Hello,

We run palletising cells at our customers' packing lines. We own the cells, are paid per carton, and pay for every repair ourselves. We need a six-axis collaborative robot arm with a suction gripper, about 300 a year. We can pay 22,000 euros for arm and gripper together.

The arm has to carry 6 kg at its tool flange, gripper included, at a reach of 1,700 mm from the shoulder axis. Our cartons weigh up to 3 kg and are 400 x 300 mm on top. The gripper must stay inside that outline, so that cartons can stand side by side. We want six cartons a minute, two shifts a day, with pallets on both sides of the cell. The arm must therefore swing at least 300° each way at its foot.

People work next to it without a fence. The cell's scanner slows the arm when someone is near, but the arm itself must feel a touch and stop, to ISO 10218-1. If the power fails while it holds a carton still, the load may sink 10 mm at most. Afterwards it must carry on without a homing run. Line staff will teach it by guiding it by hand. They need to give it commands at the wrist, in thin gloves, and see its state there.

The sites have cardboard dust and some splashing, so IP54. Nothing may run outside the arm between foot and tool, where cartons would catch it. Two people must be able to lift arm and gripper: 42 kg at most. Our technicians must be able to exchange a failed joint drive on site within two hours, with hand tools.

The cabinet top has four M8 threads on a 146 mm square and two 5 mm pins, at 60/80 mm and -60/-80 mm from its centre. It supplies 48 V DC, 15 A continuous, through a 12-pin M23 plug. Our other tools need an ISO 9409-1-50-4-M6 flange and 24 V on eight-pin M8 sockets.

Kind regards,
Head of Cell Operations

The designer's answer:

**1. Size the joints for a level arm**

The worst case is the arm stretched out level. As a reserve I put the 2.5 kg gripper on top of the full 6 kg. With estimated masses, J2 carries (elbow 7.5 kg x 0.845 m + tube 2.5 x 0.42 + forearm 1.6 x 1.21 + wrist 4 x 1.58 + flange 0.5 x 1.67 + gripper 2.5 x 1.79 + load 6 x 1.70) x 9.81 = 306 N m. The same sum about J3 gives 112 N m. Piece by piece the estimates rise to 322 and 117 N m, and I size for those.

J1 carries no weight about its axis, but it swings about 45 kg m² (the same masses times lever squared). Its 178 N m gives 4 rad/s², so it reaches 100°/s in about 0.45 s.

**2. Set the joints side by side, and bring the wrist back to one point**

The links run beside each other, so the forearm can fold past the upper arm. A fork at the elbow would block that and need a second bearing.

- The upper arm lies 94 + 1 + 83 = 178 mm beside the base axis.
- The elbow brings the forearm back by 102 + 1 + 69 = 172 mm, so the wrist runs 6 mm from the base axis.
- J5's housing needs 81 + 1 + 62 = 144 mm beside J6. The forearm bows out by exactly that, and J4, J5 and J6 cross in one point.

A straight forearm would be easier to cast. But gripper and load would then hang 144 mm beside J4 and ask 8.5 x 9.81 x 0.144 = 12 N m of it even with the wrist straight.

**3. Five drive cartridges for six joints**

Each joint is a cartridge of frameless motor, strain-wave gear, crossed roller bearing and brake. A planetary gear costs less, but 5 arcminutes of play would be 2.5 mm at 1,700 mm.

| Joint | Needed, N m | Motor x ratio x 0.8 | Gear rating | Drive rating | Brake x ratio |
|---|---|---|---|---|---|
| J1 | 178 to speed up | 2.5 x 160: 320 | 178 | 178 | 480 |
| J2 | 322 | 3.1 x 160: 397 | 382 | 382 | 480 |
| J3 | 117 | 1.5 x 120: 144 | 178 | 144 | 156 |
| J4, J5 | 20 each, carton held sideways | 0.45 x 100: 36 | 31 | 31 | 50 |
| J6 | less than J5 | 36 | 31 | 31 | 50 |

Using J2's cartridge at J3 as well would save a size. Its bought parts weigh 2.1 kg more, which adds 17 N m to J2. To hold the price, J1 to J3 share rotor bearings, encoders and boards instead, and so do J4 to J6. J4 carries forearm, wrist and load as a tilt, so it has the wrist's motor and gear in a wider bearing, 54 x 90 mm.

**4. Feel a touch behind the gear**

Motor current would cost nothing, but the gear loses about a fifth: 0.2 x 322 / 1.7 = 38 N at the tool would go unnoticed. So every output has a 7075 torque sensor with four short spokes and a half bridge of strain gauges on each. J1's spokes are loaded most: its 480 N m peak gives 480 / (4 x 0.038 m x 7 x 9 mm²) = 50 MPa of mean shear, and 3,158 N x 4 mm / 73.5 mm³ = 172 MPa of bending at their ends. 7075-T6 yields at about 500.

One encoder ring turns with the motor and one with the output. A battery-free counter keeps the turn, so no homing run is needed. Two stop channels cut the gate drivers and let the brakes close.

**5. Joints that open from outside**

At J2 to J5 radial M6 cone-point screws, under a rubber band, wedge the output flange onto its socket's floor. J2 has 24 of them. An axial flange would need access inside the housings.

Plug pairs part the wiring at every joint. J1 is screwed to the base from below, and the tool flange to J6 from the tool side.

**6. Links: castings and one tube**

- The upper arm is a 100 x 3 mm tube of 6063, 663 mm long. At 600 N m it sees 600,000 / 21,500 mm³ = 28 MPa, or 28 / 0.77 x 3 = 109 MPa at the edges of its screw holes; 6063-T6 yields at 170 or more. A casting would need a long core for a plain straight piece.
- The forearm is cast, because it bows. Its waist is 63 mm across with a 3.8 mm wall.
- The six joint shells and the base are sand cast too. Dies for eight different castings would not pay at 300 a year.

**7. Cables through the middle**

A bus of three AWG20 wires per pole, 5 A each, runs through the hollow shafts of J1 to J5; J6's carries a thinner supply for the tool. In each joint the wires lie loose over 173 to 192 mm and only twist as it turns. Slip rings would wear and cost more.

J2's drive board gets an aluminium bridge to the motor's rear plate, as its switches run hottest.

**8. Wrist and gripper**

The last cap holds five 11 mm keys, and a light ring sits at the tool flange. A tool board makes 24 V for two M8 sockets.

The gripper is an electric vacuum unit over a 340 x 240 mm frame with four sprung cups, so no air line is needed. At -0.6 bar the cups hold 2,930 mm² x 0.06 = 176 N, against 29 N of carton.

**Making**

- Base, six shells, forearm: A356 sand cast with cores, heat treated to T6, then machined. Machined seats carry 2.5 mm of stock, the cap pads 1.5.
- Arm tube: sawn, drilled in a jig, anodised.
- Caps, collars, light ring: injection moulded. The caps' screw pilots are drilled afterwards, so the moulds need no slides for them.
- Motor housings, rear plates (6061), output flanges and torque sensors (7075): turned, drilled, milled where needed. Pilots are cut in one chucking, so the gear runs true without pairing pieces.
- Rotor shafts: 42CrMo4, turned, hardened, ground.
- Cup rings and encoder hubs: C45, turned.
- Cable tubes and liners: cut from tube.
- Seam bands and keypad: moulded rubber.
- Gaskets, seam rings and foams: cut from sheet, with no mould.
- Base cover and gripper frame: laser-cut 5052.
- Tool flange, adapter, heat bridge: turned or milled 6061.
- Boards: FR4, placed and reflowed.
- Bought: motors, gears, bearings, brakes, encoders, seals, gauges, vacuum unit, cup holders, cups, sockets.

**Assembly and service**

1. Build each cartridge: stator and rotor, rear plate, brake, seal, gear, roller bearing.
2. Slide it into its shell from the output side. Add output flange, calibrated sensor and drive board.
3. Pin, screw and bond the tube to the J2 and J3 shells.
4. Screw J1 to the base, join the plugs, close the cover, and bolt the foot down.
5. Add upper arm, elbow, forearm, wrist and tool flange, plugging each harness section and rolling each band into its seat.
6. Close the caps, then mount the gripper.

For repair at J2 to J5, open the caps, unplug and take off the joint's drive board, roll back the band and loosen the radial screws. With sensor and output flange off, the cartridge's own screws are free and it comes out of its shell.

**Check against the brief**

- 6 kg at 1,700 mm: met. 845 + 734 + 121 = 1,700 mm; J2 needs 322 of 382 N m and J3 117 of 144, with the gripper as an extra.
- 3 kg cartons: met if the gripper's missing battery stays under 0.5 kg, as 6 - 2.5 leaves 3.5 kg. Held sideways, with its centre 0.5 m from J5, a carton and the gripper ask 9.81 x (3 x 0.5 + 2.5 x 0.21) = 20 N m of J5's 31. Grip on dusty board is to be tested.
- Gripper inside 400 x 300 mm: met, 340 x 240.5 over frame and cups.
- Six a minute, two shifts: to be tested. Two 120° swings at 1.65 s, four strokes of about 1 s and 1 s of gripping make 8.3 s. Life isn't shown: 16 hours make 5,760 cartons and 11,520 swings of J1 a day. For these the life of gears, bearings and twisting wires is to be worked out, and the wires' tested.
- Swing of 300° each way: met, 360°.
- Touch stop and ISO 10218-1: to be tested.
- Guiding by hand: not shown. The torque sensors can feel the hand, but the wrist has neither enabling switch nor emergency stop. ISO 10218-1 asks for both, and safety-rated limits can stand in only for the switch. So an emergency stop must be added, and either the switch or such limits.
- Sinking 10 mm: missed until the pump outlasts the power; the brakes are to be tested. The brakes should grip after 25 ms, in which the load sinks 0.5 x 9.81 x 0.025² = 3 mm. J3's has the least to spare: without the extra gripper it faces 117 - 2.5 x 9.81 x (1.79 - 0.845) = 94 N m, and needs about 3 x 94 / (156 - 94) = 5 mm more to stop the fall. But the vacuum unit stops with the power, and leaky board would then let the carton drop. The gripper needs a buffer battery that keeps the pump running until the carton is taken off. Its size is to be worked out, and so is how the pump stays on and its valve shut while the tool board, which commands them, has no power. The battery's weight comes out of the 0.5 kg left beside a 3 kg carton.
- No homing run: met, by the turn counter.
- Commands and state at the wrist: drawn, with five 11 mm keys and a light ring of one colour, which can only shine or flash. Use in gloves is to be tested, and so is how well staff read the state.
- IP54: to be tested.
- Nothing outside the arm: met. Outside are only the supply cable at the foot, and the gripper's own cable and hoses round tool flange and gripper.
- 42 kg: met, 36.5 kg specified; the sum of the pieces comes nearer 38, or at most 38.5 with the battery.
- Joint drive in two hours: to be tested, J1's above all, as the whole arm must come off the cabinet for it.
- Cabinet, plug and tool interfaces: met. 9 mm holes on a 146 mm square, 5 mm pin holes at 60/80 and -60/-80 mm, a 12-pin M23 socket, four M6 on a 50 mm circle, two eight-pin M8 sockets.
- 15 A supply: to be tested. Lifting at full stretch and speed, J2 alone takes 322 x 1.745 / 0.8 = 702 W of 720 before its motor's own losses, and the 18 W left don't even run the 20 W vacuum unit. I count on the cabinet for 30 A, or 1,440 W, over three seconds; the brief doesn't state this, so it must be confirmed. Even from hanging to upright J2 lifts for little more than 180 / 100 = 1.8 s. But J3 lifting at 150°/s adds 117 x 2.618 / 0.8 = 383 W, and J1 speeding up 178 x 1.745 / 0.8 = 388 W, which makes 1,473 W. So the controller slows the joints before arm and gripper pass 30 A together, or 15 A in the mean over a cycle. Until the 30 A are confirmed, it keeps them under 15 A at all times. Either limit may cost cycle time.
- 22,000 euros: not costed; quotes must settle it before release. Sand castings, shared drive parts, the stock tube and sheet-cut seals serve it.

Trade-offs, accepted unless marked open:

- A hard stop of J1 with the forearm level may tilt J4's bearing with 208 to 229 N m for a moment. It is allowed 187 in running; its static capacity is about 790. This is to be tested, and stays open until the bearing's maker allows such peaks; otherwise J4 needs a larger bearing.
- Two wrist screws inside the forearm's bow need an offset torque wrench.
- The bonded tube and its two shells are replaced as one.
- Reaching J1's screws means unbolting the foot.
- Travel is limited by software, without hard stops. With people beside the arm, these limits are safety-rated: the controller's safety part watches them on both encoders and trips the two stop channels. This is to be tested.

The model below has neither the gripper's battery nor the wrist's emergency stop yet. I won't release it before both are in.

design.py (build123d, millimetres) builds the pieces and their assembly, and ends with product, the parts list, where each made piece names the folder of its shop programs. Its other words: bodies: what moves as one, the first standing still; joins: how the copies of a body hold; joints: a tree, each at 0 in the pose drawn; couples: gears, screws, belts and cables; order: each copy with the way it comes from, and how far; show: about six seconds of the product at work; stands: false if it is held, hung or bolted down; mounted: what a wall, door or bench holds; tube: a soft hose that may be pinched shut; hosted: borne by the machine named in part_of; part_of: the larger machine; yearly: how many are made in a year; spec: the ratings, loads, sizes and flows of such a product; drives: what moves each axis; tools: tool points with their payload; unit: two parts of one bought reducer or screw; harnesses: wires and cables with their ends, holds and runs, cut to length. Part 1 of 4:

FILE: design.py
"""Six-axis collaborative arm, 6 kg at 1700 mm, with a suction gripper."""

import math
from dataclasses import dataclass, replace
from functools import cache

from build123d import *


# ---- Axes
SHOULDER_HEIGHT, UPPER_ARM, FOREARM, HAND = 153, 845, 734, 121
TUBE_OFFSET, WRIST_OFFSET, BOW = 178, 6, 144
SWING, LEAN, ELBOW = 59, 30, 120
WRIST_BEND = 180 - LEAN - ELBOW
SEAM_GAP = 1

# ---- Fits and allowances
LEAD_IN, PILOT_PLAY, CASTING_PLAY, BOND_PLAY, SPIGOT_PLAY = 0.5, 0.04, 0.12, 0.06, 0.4
# Each piece between a gear's rigid ring and its cup has its pilots turned to IT7 in one chucking. The crossed roller bearing is pressed into the housing, and the ring
# is screwed down while the cam turns and centres it. The output flange slides into the bearing's inner ring, so that no press force crosses the rollers, and the sensor's screws clamp it.
# With that pilot and the sensor's two the cup runs 0.045 off centre, and 0.075 at the ends of their tolerances.
GEAR_PLAY, CUP_PLAY, ROLLER_PRESS, ROLLER_PLAY, GROUND_PLAY = 0.05, 0.025, 0.02, 0.015, 0.01
# A link's socket only guides its flange in. Cone-point screws, whose seats in the flange lie further out by the draw, wedge the flange on the socket's floor.
SOCKET_PLAY, LINK_DRAW, CONE_TIP, CONE_PILOT = 0.1, 0.5, 1.5, (2, 3.5)
PRESS, BEARING_PRESS, DOWEL_FIT = 0.04, 0.01, 0.02
DOWEL_ROOM = 0.3  # round a dowel that only clocks a piece which a pilot centres
CAST_STOCK, CORE_PRINT = 2.5, 25
EDGE_BREAK = 0.4  # on cut edges that a hand meets
CAP_WALL, CAP_RELIEF, CAP_BLEND, GASKET, GASKET_FREE = 3, 1.5, 3, 1, 1.5
BAND, BAND_WALL, BAND_STRETCH, SEAM_RING, SEAM_FOAM = 1.2, 1.6, 1, 0.3, 1
HEAD_SUNK, RECESS_CONE, RECESS_FLOOR = 0.3, 1.2, 0.5
PITCH = {2: 0.4, 2.5: 0.45, 3: 0.5, 4: 0.7, 5: 0.8, 6: 1, 8: 1.25}
CLEAR = {2: 2.4, 2.5: 2.9, 3: 3.4, 4: 4.5, 5: 5.5, 6: 6.6, 8: 9}
HEAD = {2: 3.8, 2.5: 4.5, 3: 5.5, 4: 7, 5: 8.5, 6: 10, 8: 13}  # ISO 4762
KEY = {2: 1.5, 2.5: 2, 3: 2.5, 4: 3, 5: 4, 6: 5, 8: 6}


@dataclass(eq=False)
class Core:
    """The shaft, bearings, encoders and boards that the three joints of the arm, or of the wrist, have in common"""

    name: str
    ball: str
    shaft_d: int
    ball_d: int
    ball_w: int
    seal_d: int
    seal_w: int
    tail: str
    tube_d: int
    tail_d: int
    post_pcd: int
    ring_d: int
    board_d: int
    windows: tuple  # diameters between which the sensor's spokes run
    sensor_board: tuple
    ear_pcd: int
    lead_hole: int

    def __post_init__(c):
        c.end_d, c.shoulder_d, c.rotor_bore, c.ring_bore = c.shaft_d - 1, c.shaft_d + 2.5, c.shaft_d + 3, c.tail_d + 3
        c.tube_bore = c.tube_d - 2 * TUBE_WALL
        c.liner_d = c.tube_bore - 0.2


@dataclass(eq=False)
class Drive:
    """A size of joint cartridge; z runs from the shell's mouth toward its cap"""

    name: str
    gear: int
    ratio: int
    rated: int
    peak: int
    motor_nm: float
    brake_nm: float
    screw: int
    screws: int
    roller_bore: int
    roller_split: int
    roller_d: int
    roller_w: int
    register_d: int
    rim_l: int
    outer_pcd: int
    inner_pcd: int
    mouth_d: float
    body_d: int
    tail_d: int
    spline_d: int
    spline_w: float
    spline_pcd: int
    gear_screw: int
    cup_d: int
    cup_l: float
    hub_d: int
    hub_pcd: int
    hub_screw: int
    hub_screws: int
    flange_d: int
    flange_l: int
    dish_d: int
    collar_d: int
    links: int
    link_screw: int
    end_pcd: int
    sensor_d: int
    sensor_t: int
    spoke_w: int
    coil_room: int
    stator_d: int
    stator_bore: int
    stack: int
    winding: int
    rear_pcd: int
    brake_d: int
    brake_w: int
    shaft_post: int
    core: Core
    lengths: dict
    grams: dict
    train: object = None  # the size whose motor, gear and brake it has, if not its own

    def __post_init__(m):
        c, m.train = m.core, m.train or m
        m.z_seat = 1  # the sensor's rim on the output flange
        m.z_sensor = m.z_seat - m.sensor_t
        m.z_clamp = m.z_sensor - LINER_PROUD * (c is WRIST)  # gives the wrist's wires more length to twist in
        m.z_link = -(m.flange_l + SEAM_GAP) / 2 - 1
        m.z_roller = m.screw + 1
        m.z_collar = m.z_roller + m.roller_w
        m.z_ledge = m.z_collar + m.rim_l
        m.z_cup = m.z_roller + 2
        m.z_shim = m.z_cup - SHIM
        m.z_nut = m.z_cup + CUP_BOSS
        m.z_gear = m.z_cup + m.cup_l
        m.z_nose = m.z_gear - m.spline_w - SHAFT_NOSE
        m.z_seal = m.z_gear + 1.5
        m.z_ball = m.z_seal + c.seal_w + SEAL_WEB
        m.z_wall = m.z_ball + c.ball_w
        m.z_stack = m.z_wall + 1 + m.winding
        m.z_rear_ball = m.z_stack + m.stack + m.winding + 1
        m.z_rear = m.z_rear_ball + 2
        m.z_plate = m.z_rear + c.ball_w
        m.z_tail = m.z_plate + m.brake_w + 2  # the tail bearing's seat
        m.z_ring = m.z_tail + RING_SEAT
        m.z_reader = m.z_ring + RING_W + 2
        m.z_board = m.z_reader + BOARD + BOARD_POST
        m.post = round(m.z_reader - m.z_plate)
        m.stud = min(POST_STUD, c.ball_w - 1)  # a standoff's stud ends inside the rear plate, clear of the motor housing
        m.ledge = 3 * m.screw + 3
        m.rim_bore = m.inner_pcd - HEAD[m.screw] - 3.5
        m.lead_r = (m.coil_room + m.stator_d) / 4
        m.brake_pcd = m.brake_d - 7


CUP_BOSS, BOARD, BOARD_POST, BOARD_SPACER, POST_STUD, WAVE_WASHER = 3, 1.6, 8, 2, 5, 0.7
GEAR_SCREWS, SHIM, LEAD_BUSH_WALL = 16, 0.2, 0.75
TUBE_WALL, LINER_WALL, LINER_PROUD, RING_W, RING_SEAT, O_RING, O_RING_GROOVE = 1, 0.5, 8, 5, 2, 1.5, 1.15
REGISTER, SHAFT_NOSE, SEAL_WEB, TAIL_W, HUB_NECK, KEEPER_THREAD = 3, 3, 1, 5, 6, 7
LINK_DOWEL, CUP_DOWEL = (4, 10, 4.5), (3, 10, 2.5)  # diameter, length, and how far it stands out
POST_ANGLE, BRAKE_ANGLE, MOTOR_LEAD, BRAKE_LEAD, READER_LEAD = 30, 90, 343, 197, 243
# Sockets on a drive board: angle, and distance from the rim
DRIVE_SOCKETS = {"J1": (270, 15), "J2": (90, 13.5), "J3": (MOTOR_LEAD, 11), "J4": (188, 7), "J5": (222, 7), "J6": (126, 6), "J7": (54, 6)}
THERMISTOR_SOCKET, MOTOR_PEG, MOTOR_PEG_D = {"J8": (297, 6)}, (39, 10.9), 3  # on the arm's boards, whose motor socket is a Mega-Fit with two pegs
# J2's heat bridge; x runs from the axis toward the motor leads: where the shelf, the gap between the legs and the legs begin, and where all end
BRIDGE_X, BRIDGE_W, BRIDGE_GAP, BRIDGE_SHELF, BRIDGE_CORNER = (13, 31, 39, 50), 52, 26, 4.3, 5.5
BRIDGE_SCREW, BRIDGE_SCREW_SUNK, BRIDGE_BOSS, BRIDGE_BOSS_D = (44.5, 19.5), 9.5, (35, 20), 6
GAP_PAD, GAP_PAD_FITTED = (17, 42, 3), 2.7
KEY_SOCKET, TIE_HOLE_IN, TIE_POST, TIE_POST_D, TIE_MOUNT = (-8, 8), 3.5, 20, 5.5, (12, 12, 8)
BOARD_BORE, SHAFT_POST_AT, CLAMP_L, CLAMP_HEAD, RUBBER_GRIP = 11, -10.5, 6, 2, 0.3
TOOL_BOARD_SOCKETS = {"J1": (15, 55), "J2": (22, 318), "J3": (22, 145), "J4": (24, 100)}
THIN_BOARD, SENSOR_EAR, SENSOR_SOCKET, GAUGE = 1, 5, 45, (4.5, 3.4)

ARM = Core("Arm", ball="6805", shaft_d=25, ball_d=37, ball_w=7, seal_d=32, seal_w=4, tail="6803", tube_d=17, tail_d=26,
           post_pcd=86, ring_d=48, board_d=96, windows=(68, 84), sensor_board=(61, 84), ear_pcd=92, lead_hole=10)
WRIST = Core("Wrist", ball="6803", shaft_d=17, ball_d=26, ball_w=5, seal_d=24, seal_w=3, tail="6801", tube_d=12, tail_d=21,
             post_pcd=61, ring_d=34, board_d=70, windows=(32, 45), sensor_board=(29, 47.6), ear_pcd=54, lead_hole=8)

# Through gears of 80% efficiency the motors hold 397, 320, 144 and 36 N m; the gears' rated torques, for full life at 2000 rpm, are 382, 178, 178 and 31.
# Each drive is rated at the lower of the two. The spokes give the gauges 0.75 to 1.1 mV/V at that torque, and bear under 190 MPa at the peak.
HEAVY = Drive("Heavy", gear=40, ratio=160, rated=382, peak=600, motor_nm=3.1, brake_nm=3, screw=4, screws=20,
              roller_bore=106, roller_split=130, roller_d=150, roller_w=21, register_d=135, rim_l=36, outer_pcd=142, inner_pcd=116, mouth_d=150.6, body_d=132, tail_d=128,
              spline_d=135, spline_w=17, spline_pcd=120, gear_screw=6, cup_d=103, cup_l=50, hub_d=64, hub_pcd=48, hub_screw=6, hub_screws=10,
              flange_d=144, flange_l=17, dish_d=128, collar_d=159, links=24, link_screw=6, end_pcd=0, sensor_d=126, sensor_t=11, spoke_w=10,
              coil_room=103, stator_d=115, stator_bore=70, stack=20, winding=7, rear_pcd=122, brake_d=78, brake_w=19, shaft_post=25, core=ARM,
              lengths={"bearing": 65, "keeper": 28, "sensor": 20, "gear": 28, "hub": 22, "rear": 12, "brake": 25, "link": 8},
              grams={"stator": 980, "rotor": 340, "spline": 740, "cup": 160, "cam": 800, "inner": 600, "outer": 690, "brake": 480, "disc": 70})
LARGE = Drive("Large", gear=32, ratio=160, rated=178, peak=480, motor_nm=2.5, brake_nm=3, screw=5, screws=12,
              roller_bore=88, roller_split=115, roller_d=142, roller_w=24, register_d=120, rim_l=7, outer_pcd=132, inner_pcd=100, mouth_d=142.6, body_d=122, tail_d=116,
              spline_d=110, spline_w=14, spline_pcd=100, gear_screw=5, cup_d=82, cup_l=41, hub_d=52, hub_pcd=38, hub_screw=6, hub_screws=8,
              flange_d=142, flange_l=15, dish_d=122, collar_d=0, links=12, link_screw=0, end_pcd=130, sensor_d=113, sensor_t=9, spoke_w=7,
              coil_room=93, stator_d=104, stator_bore=62, stack=20, winding=8, rear_pcd=110, brake_d=78, brake_w=19, shaft_post=30, core=ARM,
              lengths={"bearing": 40, "keeper": 30, "sensor": 20, "gear": 22, "hub": 20, "rear": 12, "brake": 25},
              grams={"stator": 800, "rotor": 270, "spline": 430, "cup": 110, "cam": 340, "inner": 620, "outer": 880, "brake": 480, "disc": 70})
MEDIUM = Drive("Medium", gear=32, ratio=120, rated=144, peak=210, motor_nm=1.5, brake_nm=1.3, screw=4, screws=16,
               roller_bore=86, roller_split=106, roller_d=126, roller_w=20, register_d=110, rim_l=27, outer_pcd=118, inner_pcd=95, mouth_d=126.6, body_d=109, tail_d=92,
               spline_d=110, spline_w=14, spline_pcd=100, gear_screw=5, cup_d=82, cup_l=41, hub_d=52, hub_pcd=38, hub_screw=6, hub_screws=8,
               flange_d=122, flange_l=13, dish_d=107, collar_d=137, links=16, link_screw=6, end_pcd=0, sensor_d=105, sensor_t=8, spoke_w=6,
               coil_room=69, stator_d=78, stator_bore=48, stack=20, winding=7, rear_pcd=85, brake_d=66, brake_w=17, shaft_post=30, core=ARM,
               lengths={"bearing": 55, "keeper": 25, "sensor": 16, "gear": 22, "hub": 20, "rear": 12, "brake": 22, "link": 8},
               grams={"stator": 450, "rotor": 150, "spline": 430, "cup": 110, "cam": 340, "inner": 400, "outer": 540, "brake": 290, "disc": 50})
SMALL = Drive("Small", gear=17, ratio=100, rated=31, peak=54, motor_nm=0.45, brake_nm=0.5, screw=3, screws=12,
              roller_bore=47, roller_split=64, roller_d=80, roller_w=17, register_d=67, rim_l=7, outer_pcd=74, inner_pcd=54, mouth_d=80.6, body_d=68, tail_d=67,
              spline_d=60, spline_w=6.5, spline_pcd=54, gear_screw=3, cup_d=44, cup_l=24.5, hub_d=31, hub_pcd=21, hub_screw=4, hub_screws=6,
              flange_d=78, flange_l=13, dish_d=64, collar_d=97, links=8, link_screw=6, end_pcd=70.5, sensor_d=62, sensor_t=6, spoke_w=4,
              coil_room=49, stator_d=55, stator_bore=34, stack=14, winding=5, rear_pcd=61, brake_d=48, brake_w=14, shaft_post=35, core=WRIST,
              lengths={"bearing": 30, "keeper": 22, "sensor": 12, "gear": 12, "hub": 16, "rear": 10, "brake": 20, "link": 10},
              grams={"stator": 170, "rotor": 55, "spline": 60, "cup": 33, "cam": 55, "inner": 140, "outer": 200, "brake": 130, "disc": 20})
# J4 carries forearm, wrist and load on its output, so the small motor and gear run there in the next larger bearing.
WIDE = replace(SMALL, name="Wide", screws=16, roller_bore=54, roller_split=72, roller_d=90, register_d=77, outer_pcd=84, inner_pcd=61, mouth_d=90.6,
               flange_d=82, dish_d=70, links=12, end_pcd=0, sensor_d=69, lengths=SMALL.lengths | {"link": 8}, grams=SMALL.grams | {"inner": 180, "outer": 240})
DRIVES = (HEAVY, LARGE, MEDIUM, SMALL, WIDE)
OUTPUT_STAGE = ("motor housing", "roller bearing inner", "roller bearing outer", "bearing screw", "output flange", "flange O-ring", "torque sensor", "sensor screw",
                "seam ring", "seam foam", "link screw")  # the pieces whose size goes by the bearing's


@dataclass(eq=False)
class Shell:
    """A joint's barrel about z, cap upward, with its side branch along y."""

    drive: Drive
    rows: tuple  # (radius, z) from the mouth to the crown
    branch: tuple  # radius at the axis and at the branch's face
    reach: float  # from the axis to the branch's face
    blend: float
    seam: tuple  # height of the cap's seam at the axis, and its slope
    wall: float
    socket: Drive = None  # the cartridge whose output flange the branch takes
    spigot: float = 0  # length of the tube's spigot
    tongue: tuple = ()  # the cap's sunk panel: height of its rim, half width at the top and at the foot, height of the foot
    crown: tuple = ()  # the cap's raised end: radius at its foot and top, height
    band: float = 6  # width of the raised band along a crowned cap's seam
    cap_screw: float = 13  # length of the cap's screws

    def __post_init__(s):
        s.mouth, s.top = s.rows[0][1], s.rows[-1][1]
        s.seam_plane = Plane((0, 0, s.seam[0]), (1, 0, 0), Vector(0, 0, 1).rotate(Axis.X, s.seam[1]))


SHELL_1 = Shell(LARGE, ((76, -101), (77.8, -60), (78.7, -15), (77.5, 40), (73.5, 70), (66.5, 90), (57.5, 105), (44.5, 118)),
                (72, 79.5), 94, 8, (51, 30), 4, socket=HEAVY, tongue=(107, 20, 14, 24))
SHELL_2 = Shell(HEAVY, ((79.5, -83), (78.7, -45), (78, -10), (76, 40), (72, 68), (65.5, 89), (57, 104), (44.5, 117)),
                (52, 52), 104, 5, (64, 28), 4, spigot=36, tongue=(107, 20, 14, 44), cap_screw=9.5)
SHELL_3 = Shell(MEDIUM, ((68.5, -102), (71.8, -60), (73, -20), (71.8, 20), (67.5, 48), (59, 72), (49, 86), (38, 95)),
                (52, 52), 78, 3, (52, 29), 4, spigot=36, tongue=(87, 18, 13, 32))
SHELL_4 = Shell(WIDE, ((49, -87), (53.6, -45), (55.3, -12), (54.6, 28), (52.6, 55), (47.5, 75), (38.5, 89), (27.5, 99)),
                (36, 76), 69, 5, (38, 37), 3.5, socket=MEDIUM, tongue=(89, 12, 9, 25), cap_screw=9.5)
SHELL_5 = Shell(SMALL, ((49, -81), (53.8, -42), (55.5, -5), (53.5, 32), (48, 58), (37.5, 77)),
                (49, 49), 62, 4, (37, 27), 3.5, crown=(31, 27, 11))
SHELL_6 = Shell(SMALL, ((44, -69), (48, -35), (49.5, -3), (46, 48), (41.5, 68), (35.5, 82)),
                (44, 48.5), 62, 4, (36, 27), 3.5, socket=SMALL, crown=(31, 27.5, 18), band=13, cap_screw=9.5)
CAP_SCREW_ANGLES, CAP_SCREW_DROP = (11, 169, 225, 315), 7
CAP_RIB_W, CAP_RIB_DEPTH = 4, {13: 8.7, 9.5: 6}  # each rib buries its screw's tip
CAP_PLAY, CAP_PAD, CAP_PAD_STOCK, CAP_SEAT = 0.2, (3, 8, 7.5), 1.5, 16  # a pad's radii and height as cast, and the length to which it is bored

# ---- Base
FOOT_PITCH, FOOT_EAR, FOOT_WAIST, FOOT_H, FOOT_BLEND, FOOT_EDGE, FOOT_SEAT, FOOT_DOWEL = 146, 17, 86, 14, 11, 4.5, 7, (60, 80)
BASE_H = SHOULDER_HEIGHT + SHELL_1.mouth - SEAM_GAP
BASE_NECK = (78, 76)
BASE_FLOOR = BASE_H + SEAM_GAP - LARGE.flange_l
BASE_LEDGE, BASE_BORE, BASE_ROOM = 9, 116, 142
COVER_D, COVER_T, COVER_SUNK, COVER_PCD, COVER_O_RING = 164, 3, 3.5, 153, 143
FOOT_WASHER = (8.4, 16, 1.6)  # ISO 7089
INLET_Y, INLET_Z, INLET_D, INLET_PITCH, INLET_FLANGE, INLET_BOSS, COUPLING_D = 88, 19, 25, 1.5, 30, 34, 23  # the plug on the socket's leads passes the thread
GROMMET_AT, GROMMET_D, GROMMET_BORE = (152, 143), 78, 26

# ---- Upper arm
TUBE_D, TUBE_BORE = 100, 94
TUBE_L = UPPER_ARM - SHELL_2.reach - SHELL_3.reach
TUBE_SCREWS, TUBE_SCREW_IN, TUBE_DOWEL = 8, 10, (6, 10)
COLLAR_WALL, COLLAR_SCREW_IN, COLLAR_SCREW_ANGLE, CHEEK = 2.5, 10, 6.5, (37, 42)
COLLAR_BAND, COLLAR_BEVEL = (7, 0.7), 1.5  # height and depth of the sunk band under the cone; bevel along the cheeks
# Height above the joint's axis, half width, half depth and fullness; then the height of the top, and the ends of the cheeks' lower edge.
SHOULDER_COLLAR = ((27, 80, 85, 2.5), (70, 77, 80, 2.25), (115, 73, 73, 2)), 138, (-45, 36)
ELBOW_COLLAR = ((16, 75.5, 80, 2.35), (54, 71.5, 73.5, 2.15), (88, 63.5, 63.5, 2)), 105, (-37, 25)

# ---- Forearm: (distance from the elbow, bow, radius)
FOREARM_ROOT, FOREARM_END = SEAM_GAP - SHELL_4.mouth, FOREARM - SHELL_5.reach
FOREARM_ROWS = ((FOREARM_ROOT, 0, 48.8), (101, 0, 48.2), (128, 0, 43.6), (168, 0, 39), (208, 2, 36), (248, 10, 33.7), (288, 23, 32.5), (328, 38.5, 32),
                (368, 56, 31.9), (408, 75, 31.7), (448, 94, 31.5), (488, 112, 31.5), (528, 127, 31.8), (568, 137, 32.7), (604, 142.3, 34),
                (628, 143.8, 35.4), (645, BOW, 38.6), (659, BOW, 44.6), (FOREARM_END, BOW, 49))
FOREARM_WALL, WRIST_PCD, WRIST_SCREWS, WRIST_SEAT = 3.8, 84, 8, 7
ROOT_EDGES = ((WIDE.collar_d / 2 - BAND, -SEAM_GAP), (FOREARM_ROWS[1][2], -WIDE.flange_l))  # radius and z, in J4's frame, of the edges beside the seam band
WRIST_BEVEL = 1.5  # on both sides of the seam
WRIST_PILOT, WRIST_PILOT_L, WRIST_BORE, WRIST_O_RING = 72, 2.5, 64, 68
WRIST_RECESS = WRIST_PILOT_L + O_RING_GROOVE

# ---- Tool flange; z from the tool face toward the wrist
TOOL_D, LIGHT_D, LIGHT_W = 90, 92, 6
TOOL_L = HAND + SHELL_6.mouth - SEAM_GAP - LIGHT_W
TOOL_PILOT, TOOL_PILOT_L, TOOL_RECESS, TOOL_RECESS_L, TOOL_PCD, TOOL_DOWEL = 63, 7, 31.5, 6, 50, 6  # ISO 9409-1-50-4-M6
TOOL_SEAT = HAND + SHELL_6.mouth - SMALL.flange_l
TOOL_ROOM, TOOL_FLOOR, TOOL_WELL, TOOL_BOARD_D, TOOL_BOARD_PCD = 62, 16, (42, 10), 60, 50
LED_RING, LED_NOTCH, SEAL_WASHER = (80, 86, 1.6), (6, 43.5, 12), (3.1, 5.7, 1)
TOOL_SOCKET_Z, TOOL_SOCKET_ANGLES, TOOL_SOCKET_SEAT = 30, (270, 180), 42
KEYS, KEY_PCD, KEY_D, KEYPAD_D, KEY_BOARD_D, KEY_BOARD_PCD, KEY_BOARD_DROP = 4, 28, 11, 44, 46, 36, 7

# ---- Gripper; z from the tool face
ADAPTER_D, ADAPTER_L, ADAPTER_WAIST, ADAPTER_PCD, ADAPTER_FLATS = 63, 38, 61, 44, (57, 26)
PUMP, PUMP_CORNER, PUMP_FEET, SPACER = (150, 125, 56), 8, (120, 95), 12
PUMP_BOSS, PUMP_LID, PUMP_SCREWS, PUMP_BLOCK, PUMP_SILENCER = (82, 1.5), 6, (134, 109), (8, 44, 32), (42, 26)
FRAME_HOLES = ((-152, 0), (152, 0))
FRAME, FRAME_TOP = (340, 240, 4), -(ADAPTER_L + PUMP[2] + SPACER)
FRAME_WINDOWS = (((146, -92), (92, -50), (146, -8)), ((126, 0), (90, -28), (90, 50), (126, 78)), ((142, 104), (84, 60), (84, 104)))
PLUNGERS = ((-65, -103), (-150, 40), (65, -103), (150, 40))
PLUNGER_TOP, PLUNGER_TIP, LOCK_NUT, FITTING_L, BRANCH_L, BRANCH_PITCH = 33, -83, 6, 30, 28, 11
SHORT_CUP, BELLOWS_CUP = (32, 19.5, 1), (35, 26.5, 2)  # diameter, length, folds
CUP_STEM, CUP_BARB, CUP_GRIP = (8, 6), (10.5, 2.5), 0.3
HOSE_D, RISER = 4, (134, 36)
PUMP_PORT, PUMP_SIDE_PORT, PUMP_GLAND = (-62, -10), (-8, 18), (56, -22)
SUPPLY_SOCKET_L, SUPPLY_PLUG_L, TOOL_PLUG, TOOL_PLUG_LEAN = 9, 56, (20, 22), 20
HOSE_WAYS = (((-143, 38, 105), (-138, 24, 135), (-130, 12, 100), (-121, 16, 0), (-121, 18, -50), (-91, 5, -84), (-63, -9, -55)), ((-139, 15, 99), (-116, -20, 112), (-77, -80, 104)),
             ((124, -15, 86), (106, -50, 107), (80, -85, 98)), ((143, -4, 110), (147, 16, 130), (150, 37, 108)))
TOOL_CABLE_WAY = ((-25, -62, 168), (-42, -63, 151), (-22, -72, 129), (12, -73, 121), (43, -45, 107))
SUPPLY_WAY = ((16, 190, 32), (58, 202, 52), (104, 172, 66), (142, 149, 54))

# ---- Link frames
TOOL_HEIGHT = SHOULDER_HEIGHT + UPPER_ARM * math.cos(math.radians(LEAN)) - FOREARM * math.cos(math.radians(WRIST_BEND)) - HAND
STAND = Pos(0, 0, BELLOWS_CUP[1] - PLUNGER_TIP - FRAME_TOP - TOOL_HEIGHT)  # the cabinet's top, above the lips of the cups
LINK_1 = STAND * Pos(0, 0, SHOULDER_HEIGHT) * Rot(0, 0, SWING)
LINK_2 = LINK_1 * Rot(0, LEAN, 0)
LINK_3 = LINK_2 * Pos(0, WRIST_OFFSET, UPPER_ARM) * Rot(0, ELBOW, 0)
LINK_5 = LINK_3 * Pos(0, 0, FOREARM) * Rot(0, WRIST_BEND, 0)
TUBE = LINK_2 * Pos(0, TUBE_OFFSET, SHELL_2.reach)
TOOL = Pos((LINK_5 * Pos(0, 0, HAND)).position)


def facing(at, cap, branch):
    return Plane(at, Vector(branch).cross(Vector(cap)), cap).location


@dataclass(eq=False)
class Axle:
    name: str
    shell: Shell
    place: Location
    out: Location  # the frame of its output flange
    housed: str  # the body that holds the cartridge
    output: str  # the body on its output flange
    speed: int

    def __post_init__(j):
        j.drive, j.frame = j.shell.drive, j.place * Pos(0, 0, j.shell.mouth)


BRANCH = Rot(-90, 0, 0)  # turns z onto a shell's branch
FOREARM_MOUTH = Pos(0, 0, FOREARM_ROOT - SEAM_GAP) * Rot(0, 180, 0)
ELBOW_PLACE, WRIST_PLACE = LINK_3 * facing((0, 0, 0), (0, 0, -1), (0, 1, 0)), LINK_5 * facing((0, 0, 0), (0, 0, -1), (0, -1, 0))


def on_branch(place, s):
    return place * BRANCH * Pos(0, 0, s.reach + SEAM_GAP)


J1 = Axle("J1", SHELL_1, LINK_1, STAND * Pos(0, 0, BASE_H + SEAM_GAP) * Rot(0, 0, 180 + 180 / LARGE.links), "shoulder", "base", 100)
J2 = Axle("J2", SHELL_2, LINK_2 * facing((0, TUBE_OFFSET, 0), (0, 1, 0), (0, 0, 1)), on_branch(LINK_1, SHELL_1), "upper arm", "shoulder", 100)
J3 = Axle("J3", SHELL_3, LINK_2 * facing((0, TUBE_OFFSET, UPPER_ARM), (0, 1, 0), (0, 0, -1)), on_branch(ELBOW_PLACE, SHELL_4), "upper arm", "elbow", 150)
J4 = Axle("J4", SHELL_4, ELBOW_PLACE, LINK_3 * FOREARM_MOUTH, "elbow", "forearm", 225)
J5 = Axle("J5", SHELL_5, LINK_3 * facing((0, -BOW, FOREARM), (0, -1, 0), (0, 0, -1)), on_branch(WRIST_PLACE, SHELL_6), "forearm", "wrist", 225)
J6 = Axle("J6", SHELL_6, WRIST_PLACE, TOOL * Pos(0, 0, HAND + SHELL_6.mouth) * Rot(0, 0, 180 + 180 / SMALL.links), "wrist", "tool", 225)
JOINTS = (J1, J2, J3, J4, J5, J6)


# ---- Features that many pieces share
@dataclass(eq=False)
class Holes:
    """Like holes. Each place lies in the face, its z pointing out of the piece."""

    name: str
    places: list
    d: float
    depth: float
    thread: float = 0  # tapped length
    pitch: float = 0
    counterbore: tuple = ()  # diameter, depth
    countersink: float = 0
    through: bool = False
    reamed: bool = False
    recessed: bool = False  # the countersink lies in the point of a drilled recess
    above: float = 0  # metal that stands above the place
    tip: float = 140  # the drill's point angle

    def __post_init__(h):
        h.pitch = h.pitch or PITCH.get(h.d, 0)
        h.drill = round(h.d - h.pitch, 2) if h.thread else h.d
        h.seats = [p * Pos(0, 0, -h.counterbore[1] if h.counterbore else -HEAD_SUNK * bool(h.countersink)) for p in h.places]


DOWN = Rot(180, 0, 0)


def ring(pcd, count, z, start=0, down=False):
    """Places on a bolt circle, facing up or down."""
    return [Rot(0, 0, start + 360 * k / count) * Pos(pcd / 2, 0, z) * (DOWN if down else Pos()) for k in range(count)]


def outward(r, angle, z):
    return Rot(0, 0, angle) * Pos(r, 0, z) * Rot(0, 90, 0)


def around(r, count, z):
    """Places round a cylinder, facing out, half a step off the x axis."""
    return [outward(r, 360 * (k + 0.5) / count, z) for k in range(count)]


def tapped(name, places, d, length):
    return Holes(name, places, d, length + 3 * PITCH[d], thread=length)


def sunk(d):
    return HEAD[d] + 0.5, d + 0.5


def countersunk(d):
    return round(2.24 * d + 2 * HEAD_SUNK, 1)  # ISO 10642


def half_section(points, plane=Plane.XZ):
    with BuildSketch(plane) as sketch:
        Polygon(*points, align=None)
    return sketch.sketch


def steps(*corners):
    """A turned outline from (diameter, z) corners; a third number chamfers that corner."""
    points = [Vector(c[0] / 2, c[1]) for c in corners]
    outline = []
    for k, (corner, point) in enumerate(zip(corners, points)):
        beside = (points[k - 1], points[(k + 1) % len(points)])
        outline += [point + (other - point).normalized() * corner[2] for other in beside] if len(corner) > 2 else [point]
    return [(p.X, p.Y) for p in outline]


def sleeve(bore, d, z0, z1):
    return steps((bore, z0), (d, z0), (d, z1), (bore, z1))


def drill(groups):
    for h in groups:
        point = 0 if h.through else h.drill / 2 / math.tan(math.radians(h.tip / 2))
        outline = [(0, -h.depth - point), (h.drill / 2, -h.depth)]
        if h.thread:
            outline = outline + [(h.drill / 2, -h.thread), (h.d / 2, -h.thread)] if h.thread < h.depth else [(0, -h.depth), (h.d / 2, -h.depth)]
        if h.counterbore:
            outline += [(h.d / 2, -h.counterbore[1]), (h.counterbore[0] / 2, -h.counterbore[1])]
        if h.countersink:
            rim = [(h.countersink / 2 - RECESS_CONE, -RECESS_CONE), (h.countersink / 2, -RECESS_FLOOR)] if h.recessed else [(h.countersink / 2, 0)]
            outline += [(h.d / 2, (h.d - h.countersink) / 2), *rim]
        flare = h.above + 0.2 if h.countersink and not h.recessed else 0
        outline += [(outline[-1][0] + flare, h.above + 0.2), (0, h.above + 0.2)]
        with BuildPart(mode=Mode.PRIVATE) as bit:
            revolve(half_section(outline), Axis.Z)
        add([place * bit.part for place in h.places], mode=Mode.SUBTRACT)


# ---- Shells and caps
BRANCH_SIDE = Plane((0, 0, 0), (0, 0, -1), (1, 0, 0))


@cache
def contour(s, inset=0):
    """Points of the barrel's flank, moved inward."""
    flank = Edge.make_spline([Vector(r, z) for r, z in s.rows])
    points = [flank.position_at(k / 16) + flank.tangent_at(k / 16).rotate(Axis.Z, 90) * inset for k in range(17)]
    return [(points[0].X, s.mouth)] + [(p.X, p.Y) for p in points[1:]]


def radius_at(s, z, inset=0):
    (r0, z0), (r1, z1) = next(pair for pair in zip(contour(s, inset), contour(s, inset)[1:]) if pair[1][1] >= z)
    return r0 + (r1 - r0) * (z - z0) / (z1 - z0)


@cache
def barrel(s, inset=0):
    points = contour(s, inset)
    with BuildPart() as body:
        with BuildSketch(Plane.YZ):
            with BuildLine():
                Spline(*points)
                Polyline(points[-1], (0, points[-1][1]), (0, s.mouth), points[0])
            make_face()
        revolve(axis=Axis.Z)
    return body.part


@cache
def shell_skin(s):
    """Barrel and branch, blended; the branch runs on past its face."""
    root, end = s.branch
    length = s.reach + 12
    with BuildPart() as skin:
        add(barrel(s))
        branch = revolve(half_section([(0, 0), (root, 0), (root + (end - root) * length / s.reach, length), (0, length)], BRANCH_SIDE), Axis.Y)
        fillet(new_edges(barrel(s), branch, combined=skin.part), s.blend)
    return skin.part


def cap_screws(s):
    """Angle and height of each cap screw, the radius of the shell there, and that of the cap's rib."""
    screws = []
    for angle in CAP_SCREW_ANGLES:
        seam = s.seam[0] + radius_at(s, s.seam[0]) * math.sin(math.radians(angle)) * math.tan(math.radians(s.seam[1]))
        z = round(seam - CAP_SCREW_DROP)
        skin = shell_skin(s).find_intersection_points(Axis(outward(0, angle, z)))
        screws.append((angle, z, round(max(p.rotate(Axis.Z, -angle).X for p, _ in skin), 1), round(radius_at(s, seam + 2, s.wall) - 0.6, 1)))
    return screws


def branch_room(s):
    """Half section of the branch's core, out to the end of its print."""
    end = s.reach + s.spigot + CORE_PRINT
    if not s.socket:
        r = TUBE_BORE / 2 - 9 if s.spigot else WRIST_BORE / 2
        wide, rise = s.branch[0] - s.wall - 1, s.reach - (6 if s.spigot else 13)
        return [(0, 0), (wide, 0), (wide, rise - wide + r), (r, rise), (r, end), (0, end + 3)]
    floor, bore, ledge = s.reach + SEAM_GAP - s.socket.flange_l, s.socket.flange_d / 2, s.socket.dish_d / 2
    wide = lambda y: s.branch[0] + (s.branch[1] - s.branch[0]) * y / s.reach - s.wall - 1
    return [(0, 0), (wide(0), 0), (wide(floor - 10), floor - 10), (ledge, floor - 6), (ledge, floor + CAST_STOCK),
            (bore - CAST_STOCK, floor + CAST_STOCK + 1), (bore - CAST_STOCK, end), (0, end + 3)]


@cache
def shell_room(s):
    """The shell's inside as the sand core leaves it"""
    m = s.drive
    ledge, back = s.mouth + m.z_ledge, s.mouth + m.z_ledge + m.ledge
    mouth, bore, start = m.mouth_d / 2 - CAST_STOCK, m.body_d / 2 - CAST_STOCK, s.mouth - CORE_PRINT
    with BuildPart() as room:
        add(barrel(s, s.wall))
        revolve(half_section(branch_room(s), BRANCH_SIDE), Axis.Y)
        with Locations((0, 0, back)):
            Cylinder(max(m.mouth_d / 2 + 3, *[radius_at(s, z, s.wall) for z in (s.mouth, back)]) + 0.5, -2 * s.mouth, align=(Align.CENTER, Align.CENTER, Align.MAX), mode=Mode.SUBTRACT)
        revolve(half_section([(0, start - 3), (mouth, start), (mouth, ledge - CAST_STOCK - 2), (mouth - 2, ledge - CAST_STOCK), (bore, ledge - CAST_STOCK),
                              (bore, back + 1), (0, back + 1)]), Axis.Z)
        with Locations([outward(rib + CAP_PLAY - CAP_PAD_STOCK, angle, z) for angle, z, _, rib in cap_screws(s)]):
            Cone(*CAP_PAD, align=(Align.CENTER, Align.CENTER, Align.MIN), mode=Mode.SUBTRACT)  # pads under the cap screws
    return room.part


def cap_seats(s):
    """Diameter, foot and top of the two bores that face the pads for the cap's ribs, and clear the ribs' way down on a tight casting"""
    return sorted({(2 * (rib + CAP_PLAY), z - CAP_SEAT / 2, z + CAP_SEAT / 2) for _, z, _, rib in cap_screws(s)})


def wrist_places(z):
    """The dowel that clocks the wrist on the forearm, then the screws."""
    return ring(WRIST_PCD, 1, z, 90) + ring(WRIST_PCD, WRIST_SCREWS, z, 180 / WRIST_SCREWS)


def tube_dowels(s, r):
    """Two opposite places that clock a shell in the tube, so that J2 and J3 are parallel"""
    return [outward(r, angle, s.reach + TUBE_SCREW_IN) for angle in (0, 180)]


def shell_holes(s):
    m = s.drive
    holes = [tapped("cartridge screws", ring(m.outer_pcd, m.screws, s.mouth + m.z_ledge, 180 / m.screws, down=True), m.screw, 2 * m.screw + 1.5),
             Holes("cap screws", [outward(r, angle, z) * Rot(0, 0, -45) for angle, z, r, _ in cap_screws(s)], 2.4, 8, countersink=countersunk(2), through=True, above=1)]
    if s.socket:
        holes += [link_holes(s.socket, on_branch(Pos(), s)), link_dowel(s.socket, on_branch(Pos(), s))]
    elif s.spigot:
        holes += [Holes("tube screws", [BRANCH * p for p in around(TUBE_BORE / 2, TUBE_SCREWS, s.reach + TUBE_SCREW_IN)], 6, 10, thread=10, through=True),
                  Holes("tube dowels", [BRANCH * p for p in tube_dowels(s, TUBE_BORE / 2)], TUBE_DOWEL[0] - DOWEL_FIT, 10, through=True, reamed=True)]
    else:
        dowel, *screws = [BRANCH * p for p in wrist_places(s.reach)]
        holes += [tapped("forearm screws", screws, 4, 10.5), Holes("dowel", [dowel], 4 - DOWEL_FIT, 6, reamed=True)]
    return holes


def link_holes(m, mouth=Pos()):
    """Threads under the seam band, for the screws that wedge an output flange down"""
    places, wall = [mouth * p for p in around(m.collar_d / 2 - BAND, m.links, m.z_link)], (m.collar_d - m.flange_d) / 2
    return Holes("link screws", places, m.link_screw, wall, thread=wall, through=True)


def link_dowel(m, mouth=Pos()):
    """The hole in a link's seat for the dowel that clocks it on an output flange"""
    d, _, proud = LINK_DOWEL
    return Holes("link dowel", [mouth * p for p in ring((m.dish_d + m.flange_d) / 2, 1, -m.flange_l, 90 / m.links * bool(m.end_pcd))], d + DOWEL_ROOM, proud + 0.5)


def seam_bevel(r, face, size=WRIST_BEVEL):
    """Half section of the cut that bevels a link's end, of that radius."""
    return [(r - size, face), (r + 1, face), (r + 1, face - size - 1)]


def socket_cuts(m):
    """Half sections of a link's bore for an output flange and of its seat for the seam band, in the cartridge's frame."""
    return (steps((0, -m.flange_l), (m.flange_d, -m.flange_l), (m.flange_d, -SEAM_GAP, LEAD_IN), (2 * m.collar_d, -SEAM_GAP), (2 * m.collar_d, 40), (0, 40)),
            sleeve(m.collar_d - 2 * BAND, 2 * m.collar_d, -m.flange_l, 0))


def shell_spigot(s):
    return (TUBE_BORE - SPIGOT_PLAY, s.spigot) if s.spigot else (WRIST_PILOT - CASTING_PLAY, WRIST_PILOT_L)


@cache
def make_shell(s):
    m = s.drive
    ledge = s.mouth + m.z_ledge
    with BuildPart() as shell:
        add(shell_skin(s))
        split(bisect_by=s.seam_plane, keep=Keep.BOTTOM)
        if s.socket:
            for cut in socket_cuts(s.socket):
                revolve(half_section([(r, z + s.reach + SEAM_GAP) for r, z in cut], BRANCH_SIDE), Axis.Y, mode=Mode.SUBTRACT)
        else:
            d, length = shell_spigot(s)
            split(bisect_by=Plane.ZX.offset(s.reach), keep=Keep.BOTTOM)
            revolve(half_section(steps((0, s.reach), (d, s.reach), (d, s.reach + length, LEAD_IN), (0, s.reach + length)), BRANCH_SIDE), Axis.Y)
            if not s.spigot:
                revolve(half_section(seam_bevel(s.branch[1], s.reach), BRANCH_SIDE), Axis.Y, mode=Mode.SUBTRACT)
        add(shell_room(s), mode=Mode.SUBTRACT)
        revolve(half_section(steps((0, s.mouth - 1), (m.mouth_d + 3, s.mouth - 1), (m.mouth_d, s.mouth + LEAD_IN), (m.mouth_d, ledge), (m.body_d, ledge, LEAD_IN),
                                   (m.body_d, ledge + m.ledge + 1), (0, ledge + m.ledge + 1))), Axis.Z, mode=Mode.SUBTRACT)
        for d, foot, top in cap_seats(s):
            revolve(half_section(sleeve(0, d, foot, top)), Axis.Z, mode=Mode.SUBTRACT)
        drill(shell_holes(s))
    return shell.part


def crown(s, inset=0):
    foot, top, height = s.crown
    with BuildPart() as body:
        with Locations((0, 0, s.top - height)):
            Cone(2 * foot - top - inset, top - inset, 2 * height - inset, align=(Align.CENTER, Align.CENTER, Align.MIN))
        split(bisect_by=Plane.XY.offset(s.top - CAP_WALL - 1), keep=Keep.TOP)
        fillet(body.edges().sort_by(Axis.Z)[-1], 1 if inset else 2.5)
    return body.part


@cache
def cap_skin(s):
    with BuildPart() as relief:
        if s.tongue:
            rim, wide, narrow, foot = s.tongue
            with BuildSketch(Plane.XZ) as panel:
                Polygon((-100, rim), (-wide, rim), (-narrow, foot), (narrow, foot), (wide, rim), (100, rim), (100, s.top + 5), (-100, s.top + 5), align=None)
                fillet(panel.vertices().filter_by(lambda v: abs(abs(v.X) - narrow) < 0.01), narrow)
                fillet(panel.vertices().filter_by(lambda v: abs(abs(v.X) - wide) < 0.01), 1.4 * wide)
            extrude(amount=100)
            with Locations((0, 0, rim)):
                Box(200, 100, s.top + 5 - rim, align=(Align.CENTER, Align.MIN, Align.MIN))
        else:
            with Locations(s.seam_plane.offset(s.band)):  # a raised band follows the seam
                Box(300, 300, 100, align=(Align.CENTER, Align.CENTER, Align.MIN))
        add(barrel(s, CAP_RELIEF if s.tongue else CAP_RELIEF / 2), mode=Mode.SUBTRACT)
    with BuildPart() as skin:
        add(barrel(s))
        add(relief.part, mode=Mode.SUBTRACT)
        if s.crown:
            add(crown(s))
        else:
            fillet(skin.edges().group_by(Axis.Z)[-1], CAP_BLEND)
    return skin.part


def cap_rib(s, screw, depth, height):
    """A drafted rib behind one cap screw, from its tip upward"""
    angle, z, _, face = screw
    with BuildPart() as rib:
        with BuildSketch(Plane(Rot(0, 0, angle) * Pos(face - CAP_RIB_DEPTH[s.cap_screw], 0, z - 3.5))):
            Rectangle(depth, CAP_RIB_W, align=(Align.MIN, Align.CENTER))
        extrude(amount=height, taper=-0.6)
    return rib.part


def key_places(z):
    return [Pos(0, 0, z), *ring(KEY_PCD, KEYS, z)]


CAP_ROOF = SHELL_6.top + SHELL_6.crown[2] - CAP_WALL + 0.5
KEY_BOARD_Z = CAP_ROOF - KEY_BOARD_DROP


@cache
def cap_room(s):
    with BuildPart() as room:
        add(barrel(s, CAP_WALL + (0.5 if s.tongue else 0)))
        if s.crown:
            add(crown(s, CAP_WALL - 0.5))
        add([cap_rib(s, screw, 20, s.top) for screw in cap_screws(s)], mode=Mode.SUBTRACT)
        if s is SHELL_6:  # bosses for the key board and windows for the keys
            with Locations(ring(KEY_BOARD_PCD, 2, KEY_BOARD_Z, 45)):
                Cone(2.4, 2.55, KEY_BOARD_DROP + 1, align=(Align.CENTER, Align.CENTER, Align.MIN), mode=Mode.SUBTRACT)
                Cylinder(0.85, KEY_BOARD_DROP - 0.5, align=(Align.CENTER, Align.CENTER, Align.MIN))
            with Locations(key_places(CAP_ROOF)):
                Cone(KEY_D / 2 + 0.3, KEY_D / 2 + 0.2, CAP_WALL - 0.5, align=(Align.CENTER, Align.CENTER, Align.MIN))
    return room.part


def cap_tabs(s):
    with BuildPart() as tabs:
        add([cap_rib(s, screw, CAP_RIB_DEPTH[s.cap_screw], 20) for screw in cap_screws(s)])
        split(bisect_by=s.seam_plane.offset(GASKET), keep=Keep.BOTTOM)
    return tabs.part


def cap_holes(s):
    return [Holes("pilots", [outward(rib, angle, z) for angle, z, _, rib in cap_screws(s)], 1.7, CAP_RIB_DEPTH[s.cap_screw] + 0.5, through=True, above=0.5)]


@cache
def make_cap(s):
    with BuildPart() as cap:
        add(cap_skin(s))
        add(cap_room(s), mode=Mode.SUBTRACT)
        split(bisect_by=s.seam_plane.offset(GASKET), keep=Keep.TOP)
        add(cap_tabs(s))
        drill(cap_holes(s))
    return cap.part


@cache
def make_cap_gasket(s):
    """Closed-cell EPDM foam with an adhesive back; the cap squeezes it by a third."""
    wall = s.seam_plane.to_local_coords(barrel(s, 0.3) - barrel(s, s.wall - 0.3))
    with BuildPart() as gasket:
        with BuildSketch():
            add(wall.intersect(Face.make_rect(400, 400)))
        extrude(amount=GASKET_FREE)
    return gasket.part


def seam_washer(m, play, thickness):
    with BuildPart() as washer:
        with BuildSketch():
            Circle(m.mouth_d / 2 + 2.4)
            Circle(m.flange_d / 2 + play, mode=Mode.SUBTRACT)
        extrude(amount=thickness)
    return washer.part


@cache
def make_seam_ring(m):
    """Slides on the machined mouth of the shell"""
    return seam_washer(m, 0.2, SEAM_RING)


@cache
def make_seam_foam(m):
    """Closed-cell foam stuck on the link's face; the seam squeezes it by 30%, and it presses the seam ring on the mouth"""
    return seam_washer(m, 0, SEAM_FOAM)


def band_outline(m):
    """The band as moulded, smaller than the seat that it grips."""
    bore = m.collar_d - 2 * BAND - BAND_STRETCH
    return sleeve(bore, bore + 2 * BAND_WALL, -m.flange_l, -SEAM_GAP)


@cache
def make_seam_band(m):
    with BuildPart() as band:
        revolve(half_section(band_outline(m)), Axis.Z)
    return band.part


# ---- Upper arm
def collar_screws(s, r):
    """Two places on the side toward the base axis, in the frame of the shell's branch."""
    return [outward(r, 90 + side * COLLAR_SCREW_ANGLE, s.reach + COLLAR_SCREW_IN) for side in (-1, 1)]


def tube_holes():
    ends = [TUBE.inverse() * j.place * BRANCH for j in (J2, J3)]
    big = [end * p for end, s in zip(ends, (SHELL_2, SHELL_3)) for p in around(TUBE_D / 2, TUBE_SCREWS, s.reach + TUBE_SCREW_IN)]
    small = [end * p for end, s in zip(ends, (SHELL_2, SHELL_3)) for p in collar_screws(s, TUBE_D / 2)]
    pins = [end * p for end, s in zip(ends, (SHELL_2, SHELL_3)) for p in tube_dowels(s, TUBE_D / 2)]
    return [Holes("spigot screws", big, CLEAR[6], 4, through=True), Holes("collar screws", small, 2, 4, thread=4, through=True),
            Holes("dowels", pins, TUBE_DOWEL[0], 4, through=True, reamed=True)]


def make_arm_tube():
    with BuildPart() as tube:
        with BuildSketch():
            Circle(TUBE_D / 2)
            Circle(TUBE_BORE / 2, mode=Mode.SUBTRACT)
        extrude(amount=TUBE_L)
        drill(tube_holes())
    return tube.part


COLLARS = {SHELL_2: SHOULDER_COLLAR, SHELL_3: ELBOW_COLLAR}
COLLAR_SCREW_L = {SHELL_2: 25, SHELL_3: 16}


@cache
def collar_body(s, inset=0):
    rows, top, _ = COLLARS[s]
    neck, shoulder = TUBE_D / 2 + 0.2, rows[-1][1] - inset
    with BuildPart() as body:
        for z, wide, deep, full in rows:
            with BuildSketch(Plane.XY.offset(z - inset / 3)):
                with BuildLine():
                    turns = [math.radians(90 + 15 * k) for k in range(24)]
                    reaches = [(abs(math.cos(t) / (wide - inset)) ** full + abs(math.sin(t) / (deep - inset)) ** full) ** (-1 / full) for t in turns]
                    Spline(*[(r * math.cos(t), r * math.sin(t)) for r, t in zip(reaches, turns)], periodic=True)
                make_face()
        loft()
        z = rows[-1][0] - inset / 3
        lip = [(neck + 0.05, top - 2), (neck, top + 1), (0, top + 1)] if inset else [(neck + 2, top), (0, top)]
        band = rows[-1][0] - COLLAR_BAND[0] - inset  # the inside steps in one wall lower than the outside, so the wall stays even behind the sunk band
        split(bisect_by=Plane.XY.offset(band), keep=Keep.BOTTOM)
        revolve(half_section([(0, band), (shoulder, band), (shoulder - COLLAR_BAND[1], z), *lip], Plane.YZ), Axis.Z)
        if inset:  # a rib behind each screw
            with BuildSketch(*[Plane(Rot(0, 0, 90 + side * COLLAR_SCREW_ANGLE) * Pos(neck + 0.4, 0, s.reach + 5)) for side in (-1, 1)]):
                Rectangle(40, 4, align=(Align.MIN, Align.CENTER))
            extrude(amount=top - s.reach - 6, taper=-0.6, mode=Mode.SUBTRACT)
    return body.part


def cheek_foot(s):
    return COLLARS[s][0][0][0] + 0.3


@cache
def cheek_cut(s):
    rows, _, (left, right) = COLLARS[s]
    foot, top = cheek_foot(s), rows[0][0] + CHEEK[1]
    with BuildPart() as cut:
        with BuildSketch(Plane.YZ) as cheeks:
            Polygon((-150, 0), (150, 0), (150, top), (right + CHEEK[0], top), (right, foot), (left, foot), (left - CHEEK[0], top), (-150, top), align=None)
            fillet(cheeks.vertices().filter_by(lambda v: abs(v.X) < 150), 20)
        extrude(amount=150, both=True)
    return cut.part


@cache
def collar_skin(s):
    with BuildPart() as skin:
        add(collar_body(s))
        add(cheek_cut(s), mode=Mode.SUBTRACT)
        chamfer(new_edges(collar_body(s), cheek_cut(s), combined=skin.part), COLLAR_BEVEL)
    return skin.part


@cache
def collar_saddle(s):
    with BuildPart() as saddle:
        add(BRANCH.inverse() * barrel(s, -0.3))
        extrude(saddle.faces().sort_by(Axis.Y)[-1], 10, taper=2)
    return saddle.part


def collar_holes(s):
    outside = COLLARS[s][0][-1][1]
    return [Holes("screws", collar_screws(s, outside), 2.2, outside - TUBE_D / 2, countersink=countersunk(2), through=True, above=1)]


@cache
def make_collar(s):
    with BuildPart() as collar:
        add(collar_skin(s))
        add(collar_body(s, COLLAR_WALL), mode=Mode.SUBTRACT)
        add(collar_saddle(s), mode=Mode.SUBTRACT)
        drill(collar_holes(s))
    return collar.part


# ---- Forearm
def bowed(rows):
    with BuildPart() as body:
        for z, bow, r in rows:
            with BuildSketch(Plane((0, -bow, z), (0, 1, 0), (0, 0, 1))):
                Circle(r)
        loft()
    return body.part

@cache
def forearm_room():
    """The forearm's inside as the sand core leaves it"""
    rows = [(z, bow, r - FOREARM_WALL) for z, bow, r in FOREARM_ROWS[2:-3]] + [(FOREARM_ROWS[-3][0], BOW, WRIST_BORE / 2)]
    floor, bore, start = FOREARM_ROOT - SEAM_GAP + WIDE.flange_l, WIDE.flange_d / 2, FOREARM_ROOT - CORE_PRINT
    end, ledge = FOREARM_END + CORE_PRINT, WIDE.dish_d / 2
    with BuildPart() as room:
        add(bowed(rows))
        revolve(half_section([(0, start - 3), (bore - CAST_STOCK, start), (bore - CAST_STOCK, floor - CAST_STOCK - 1), (ledge, floor - CAST_STOCK), (ledge, floor + 6),
                              (bore, floor + 14), (rows[0][2], rows[0][0]), (0, rows[0][0])], Plane.YZ), Axis.Z)
        revolve(half_section([(0, rows[-1][0]), (WRIST_BORE / 2, rows[-1][0]), (WRIST_BORE / 2, end), (0, end + 3)], Plane((0, -BOW, 0), (0, 1, 0), (1, 0, 0))),
                Axis((0, -BOW, 0), (0, 0, 1)))
    return room.part


def forearm_holes():
    dowel, *places = [Pos(0, -BOW, 0) * p * DOWN for p in wrist_places(FOREARM_END - WRIST_SEAT)]
    return [Holes("wrist screws", places, CLEAR[4], WRIST_SEAT, countersink=countersunk(4), through=True, recessed=True, above=27), link_holes(WIDE, FOREARM_MOUTH),
            Holes("dowel", [dowel * DOWN * Pos(0, 0, WRIST_SEAT)], 4 + DOWEL_FIT, 6, reamed=True), link_dowel(WIDE, FOREARM_MOUTH)]


@cache
def make_forearm():
    with BuildPart() as forearm:
        add(bowed(FOREARM_ROWS))
        add(forearm_room(), mode=Mode.SUBTRACT)
        for cut in (*socket_cuts(WIDE), *[seam_bevel(*edge, EDGE_BREAK) for edge in ROOT_EDGES]):
            revolve(half_section([(r, FOREARM_ROOT - SEAM_GAP - z) for r, z in cut]), Axis.Z, mode=Mode.SUBTRACT)
        recess = steps((0, FOREARM_END - WRIST_RECESS), (WRIST_PILOT, FOREARM_END - WRIST_RECESS), (WRIST_PILOT, FOREARM_END - LEAD_IN),
                       (WRIST_PILOT + 3, FOREARM_END + 1), (0, FOREARM_END + 1))
        for cut in (recess, seam_bevel(FOREARM_ROWS[-1][2], FOREARM_END)):
            revolve(half_section(cut, Plane.XZ.offset(BOW)), Axis((0, -BOW, 0), (0, 0, 1)), mode=Mode.SUBTRACT)
        drill(forearm_holes())
    return forearm.part


# ---- Base
def foot_outline():
    ear = FOOT_PITCH / 2
    waist_r = (ear ** 2 + (FOOT_WAIST - ear) ** 2 - FOOT_EAR ** 2) / (2 * (FOOT_EAR + ear - FOOT_WAIST))
    touch = Vector(ear, ear) + (Vector(FOOT_WAIST + waist_r, 0) - Vector(ear, ear)).normalized() * FOOT_EAR
    corner = ear + FOOT_EAR * math.sqrt(0.5)
    with BuildSketch() as foot:
        with BuildLine():
            for quarter in range(4):
                a, waist, b, tip, c = (Vector(p).rotate(Axis.Z, 90 * quarter) for p in ((touch.X, -touch.Y), (FOOT_WAIST, 0), touch, (corner, corner), (touch.Y, touch.X)))
                ThreePointArc(a, waist, b)
                ThreePointArc(b, tip, c)
        make_face()
    return foot.sketch


@cache
def base_skin(stock=0):
    with BuildPart() as skin:
        with BuildSketch(Plane.YZ) as section:
            Polygon((0, 0), (FOOT_PITCH, 0), (FOOT_PITCH, FOOT_H), (BASE_NECK[0], FOOT_H), (BASE_NECK[1], BASE_H + stock), (0, BASE_H + stock), align=None)
            fillet(section.vertices().filter_by(lambda v: abs(v.X - BASE_NECK[0]) < 0.01), FOOT_BLEND)
        body = revolve(axis=Axis.Z)
        foot = extrude(foot_outline(), BASE_H + 2 * CAST_STOCK, taper=3, mode=Mode.PRIVATE)
        add(foot, mode=Mode.INTERSECT)
        fillet(new_edges(body, foot, combined=skin.part).filter_by(lambda edge: edge.center().Z > FOOT_H / 2), FOOT_EDGE)
        with BuildSketch(Plane.XZ.offset(-BASE_ROOM / 2)) as boss:  # boss for the supply socket
            Trapezoid(INLET_BOSS + 2, INLET_Z + INLET_BOSS / 2, 87, align=(Align.CENTER, Align.MIN))
            fillet(boss.vertices().group_by(Axis.Y)[-1], INLET_BOSS / 2 - 2)
        extrude(amount=BASE_ROOM / 2 - INLET_Y - stock)
    return skin.part


def base_bore():
    rebate, roof = COVER_O_RING + 2 * O_RING, COVER_SUNK + O_RING_GROOVE
    return steps((0, -1), (COVER_D + 0.6, -1), (COVER_D + 0.6, COVER_SUNK), (rebate, COVER_SUNK), (rebate, roof), (BASE_ROOM, roof), (BASE_ROOM, BASE_FLOOR - BASE_LEDGE),
                 (BASE_BORE, BASE_FLOOR - BASE_LEDGE), (BASE_BORE, BASE_FLOOR), (LARGE.flange_d, BASE_FLOOR), (LARGE.flange_d, BASE_H - LEAD_IN), (LARGE.flange_d + 3, BASE_H + 1), (0, BASE_H + 1))


def base_holes():
    return [Holes("foot bolts", ring(FOOT_PITCH * math.sqrt(2), 4, FOOT_H, 45), CLEAR[8], FOOT_H, counterbore=(18, FOOT_H - FOOT_SEAT), through=True),
            Holes("J1 screws", ring(LARGE.end_pcd, LARGE.links, BASE_FLOOR - BASE_LEDGE, 180 / LARGE.links, down=True), CLEAR[LARGE.screw], BASE_LEDGE, through=True),
            tapped("cover screws", ring(COVER_PCD, 4, COVER_SUNK, 45, down=True), 3, 7),
            Holes("locating pins", [Pos(side * FOOT_DOWEL[0], side * FOOT_DOWEL[1], 0) * DOWN for side in (-1, 1)], 5, 8, reamed=True),
            Holes("supply socket", [outward(INLET_Y, 90, INLET_Z)], INLET_D, INLET_Y - BASE_ROOM / 2 + 2, thread=SUPPLY_SOCKET_L + 3, pitch=INLET_PITCH),
            link_dowel(LARGE, STAND.inverse() * J1.out)]


@cache
def make_base():
    with BuildPart() as base:
        add(base_skin())
        revolve(half_section(base_bore()), Axis.Z, mode=Mode.SUBTRACT)
        drill(base_holes())
    return base.part


def cover_holes():
    return [Holes("screws", ring(COVER_PCD, 4, 0, 45, down=True), CLEAR[3], COVER_T, countersink=countersunk(3), through=True)]


def make_base_cover():
    """Closes the foot from below"""
    with BuildPart() as cover:
        with BuildSketch():
            Circle(COVER_D / 2)
        extrude(amount=COVER_T)
        drill(cover_holes())
    return cover.part


# ---- Joint cartridges
def turned(outline, holes=()):
    with BuildPart() as piece:
        revolve(half_section(outline), Axis.Z)
        drill(holes)
    return piece.part
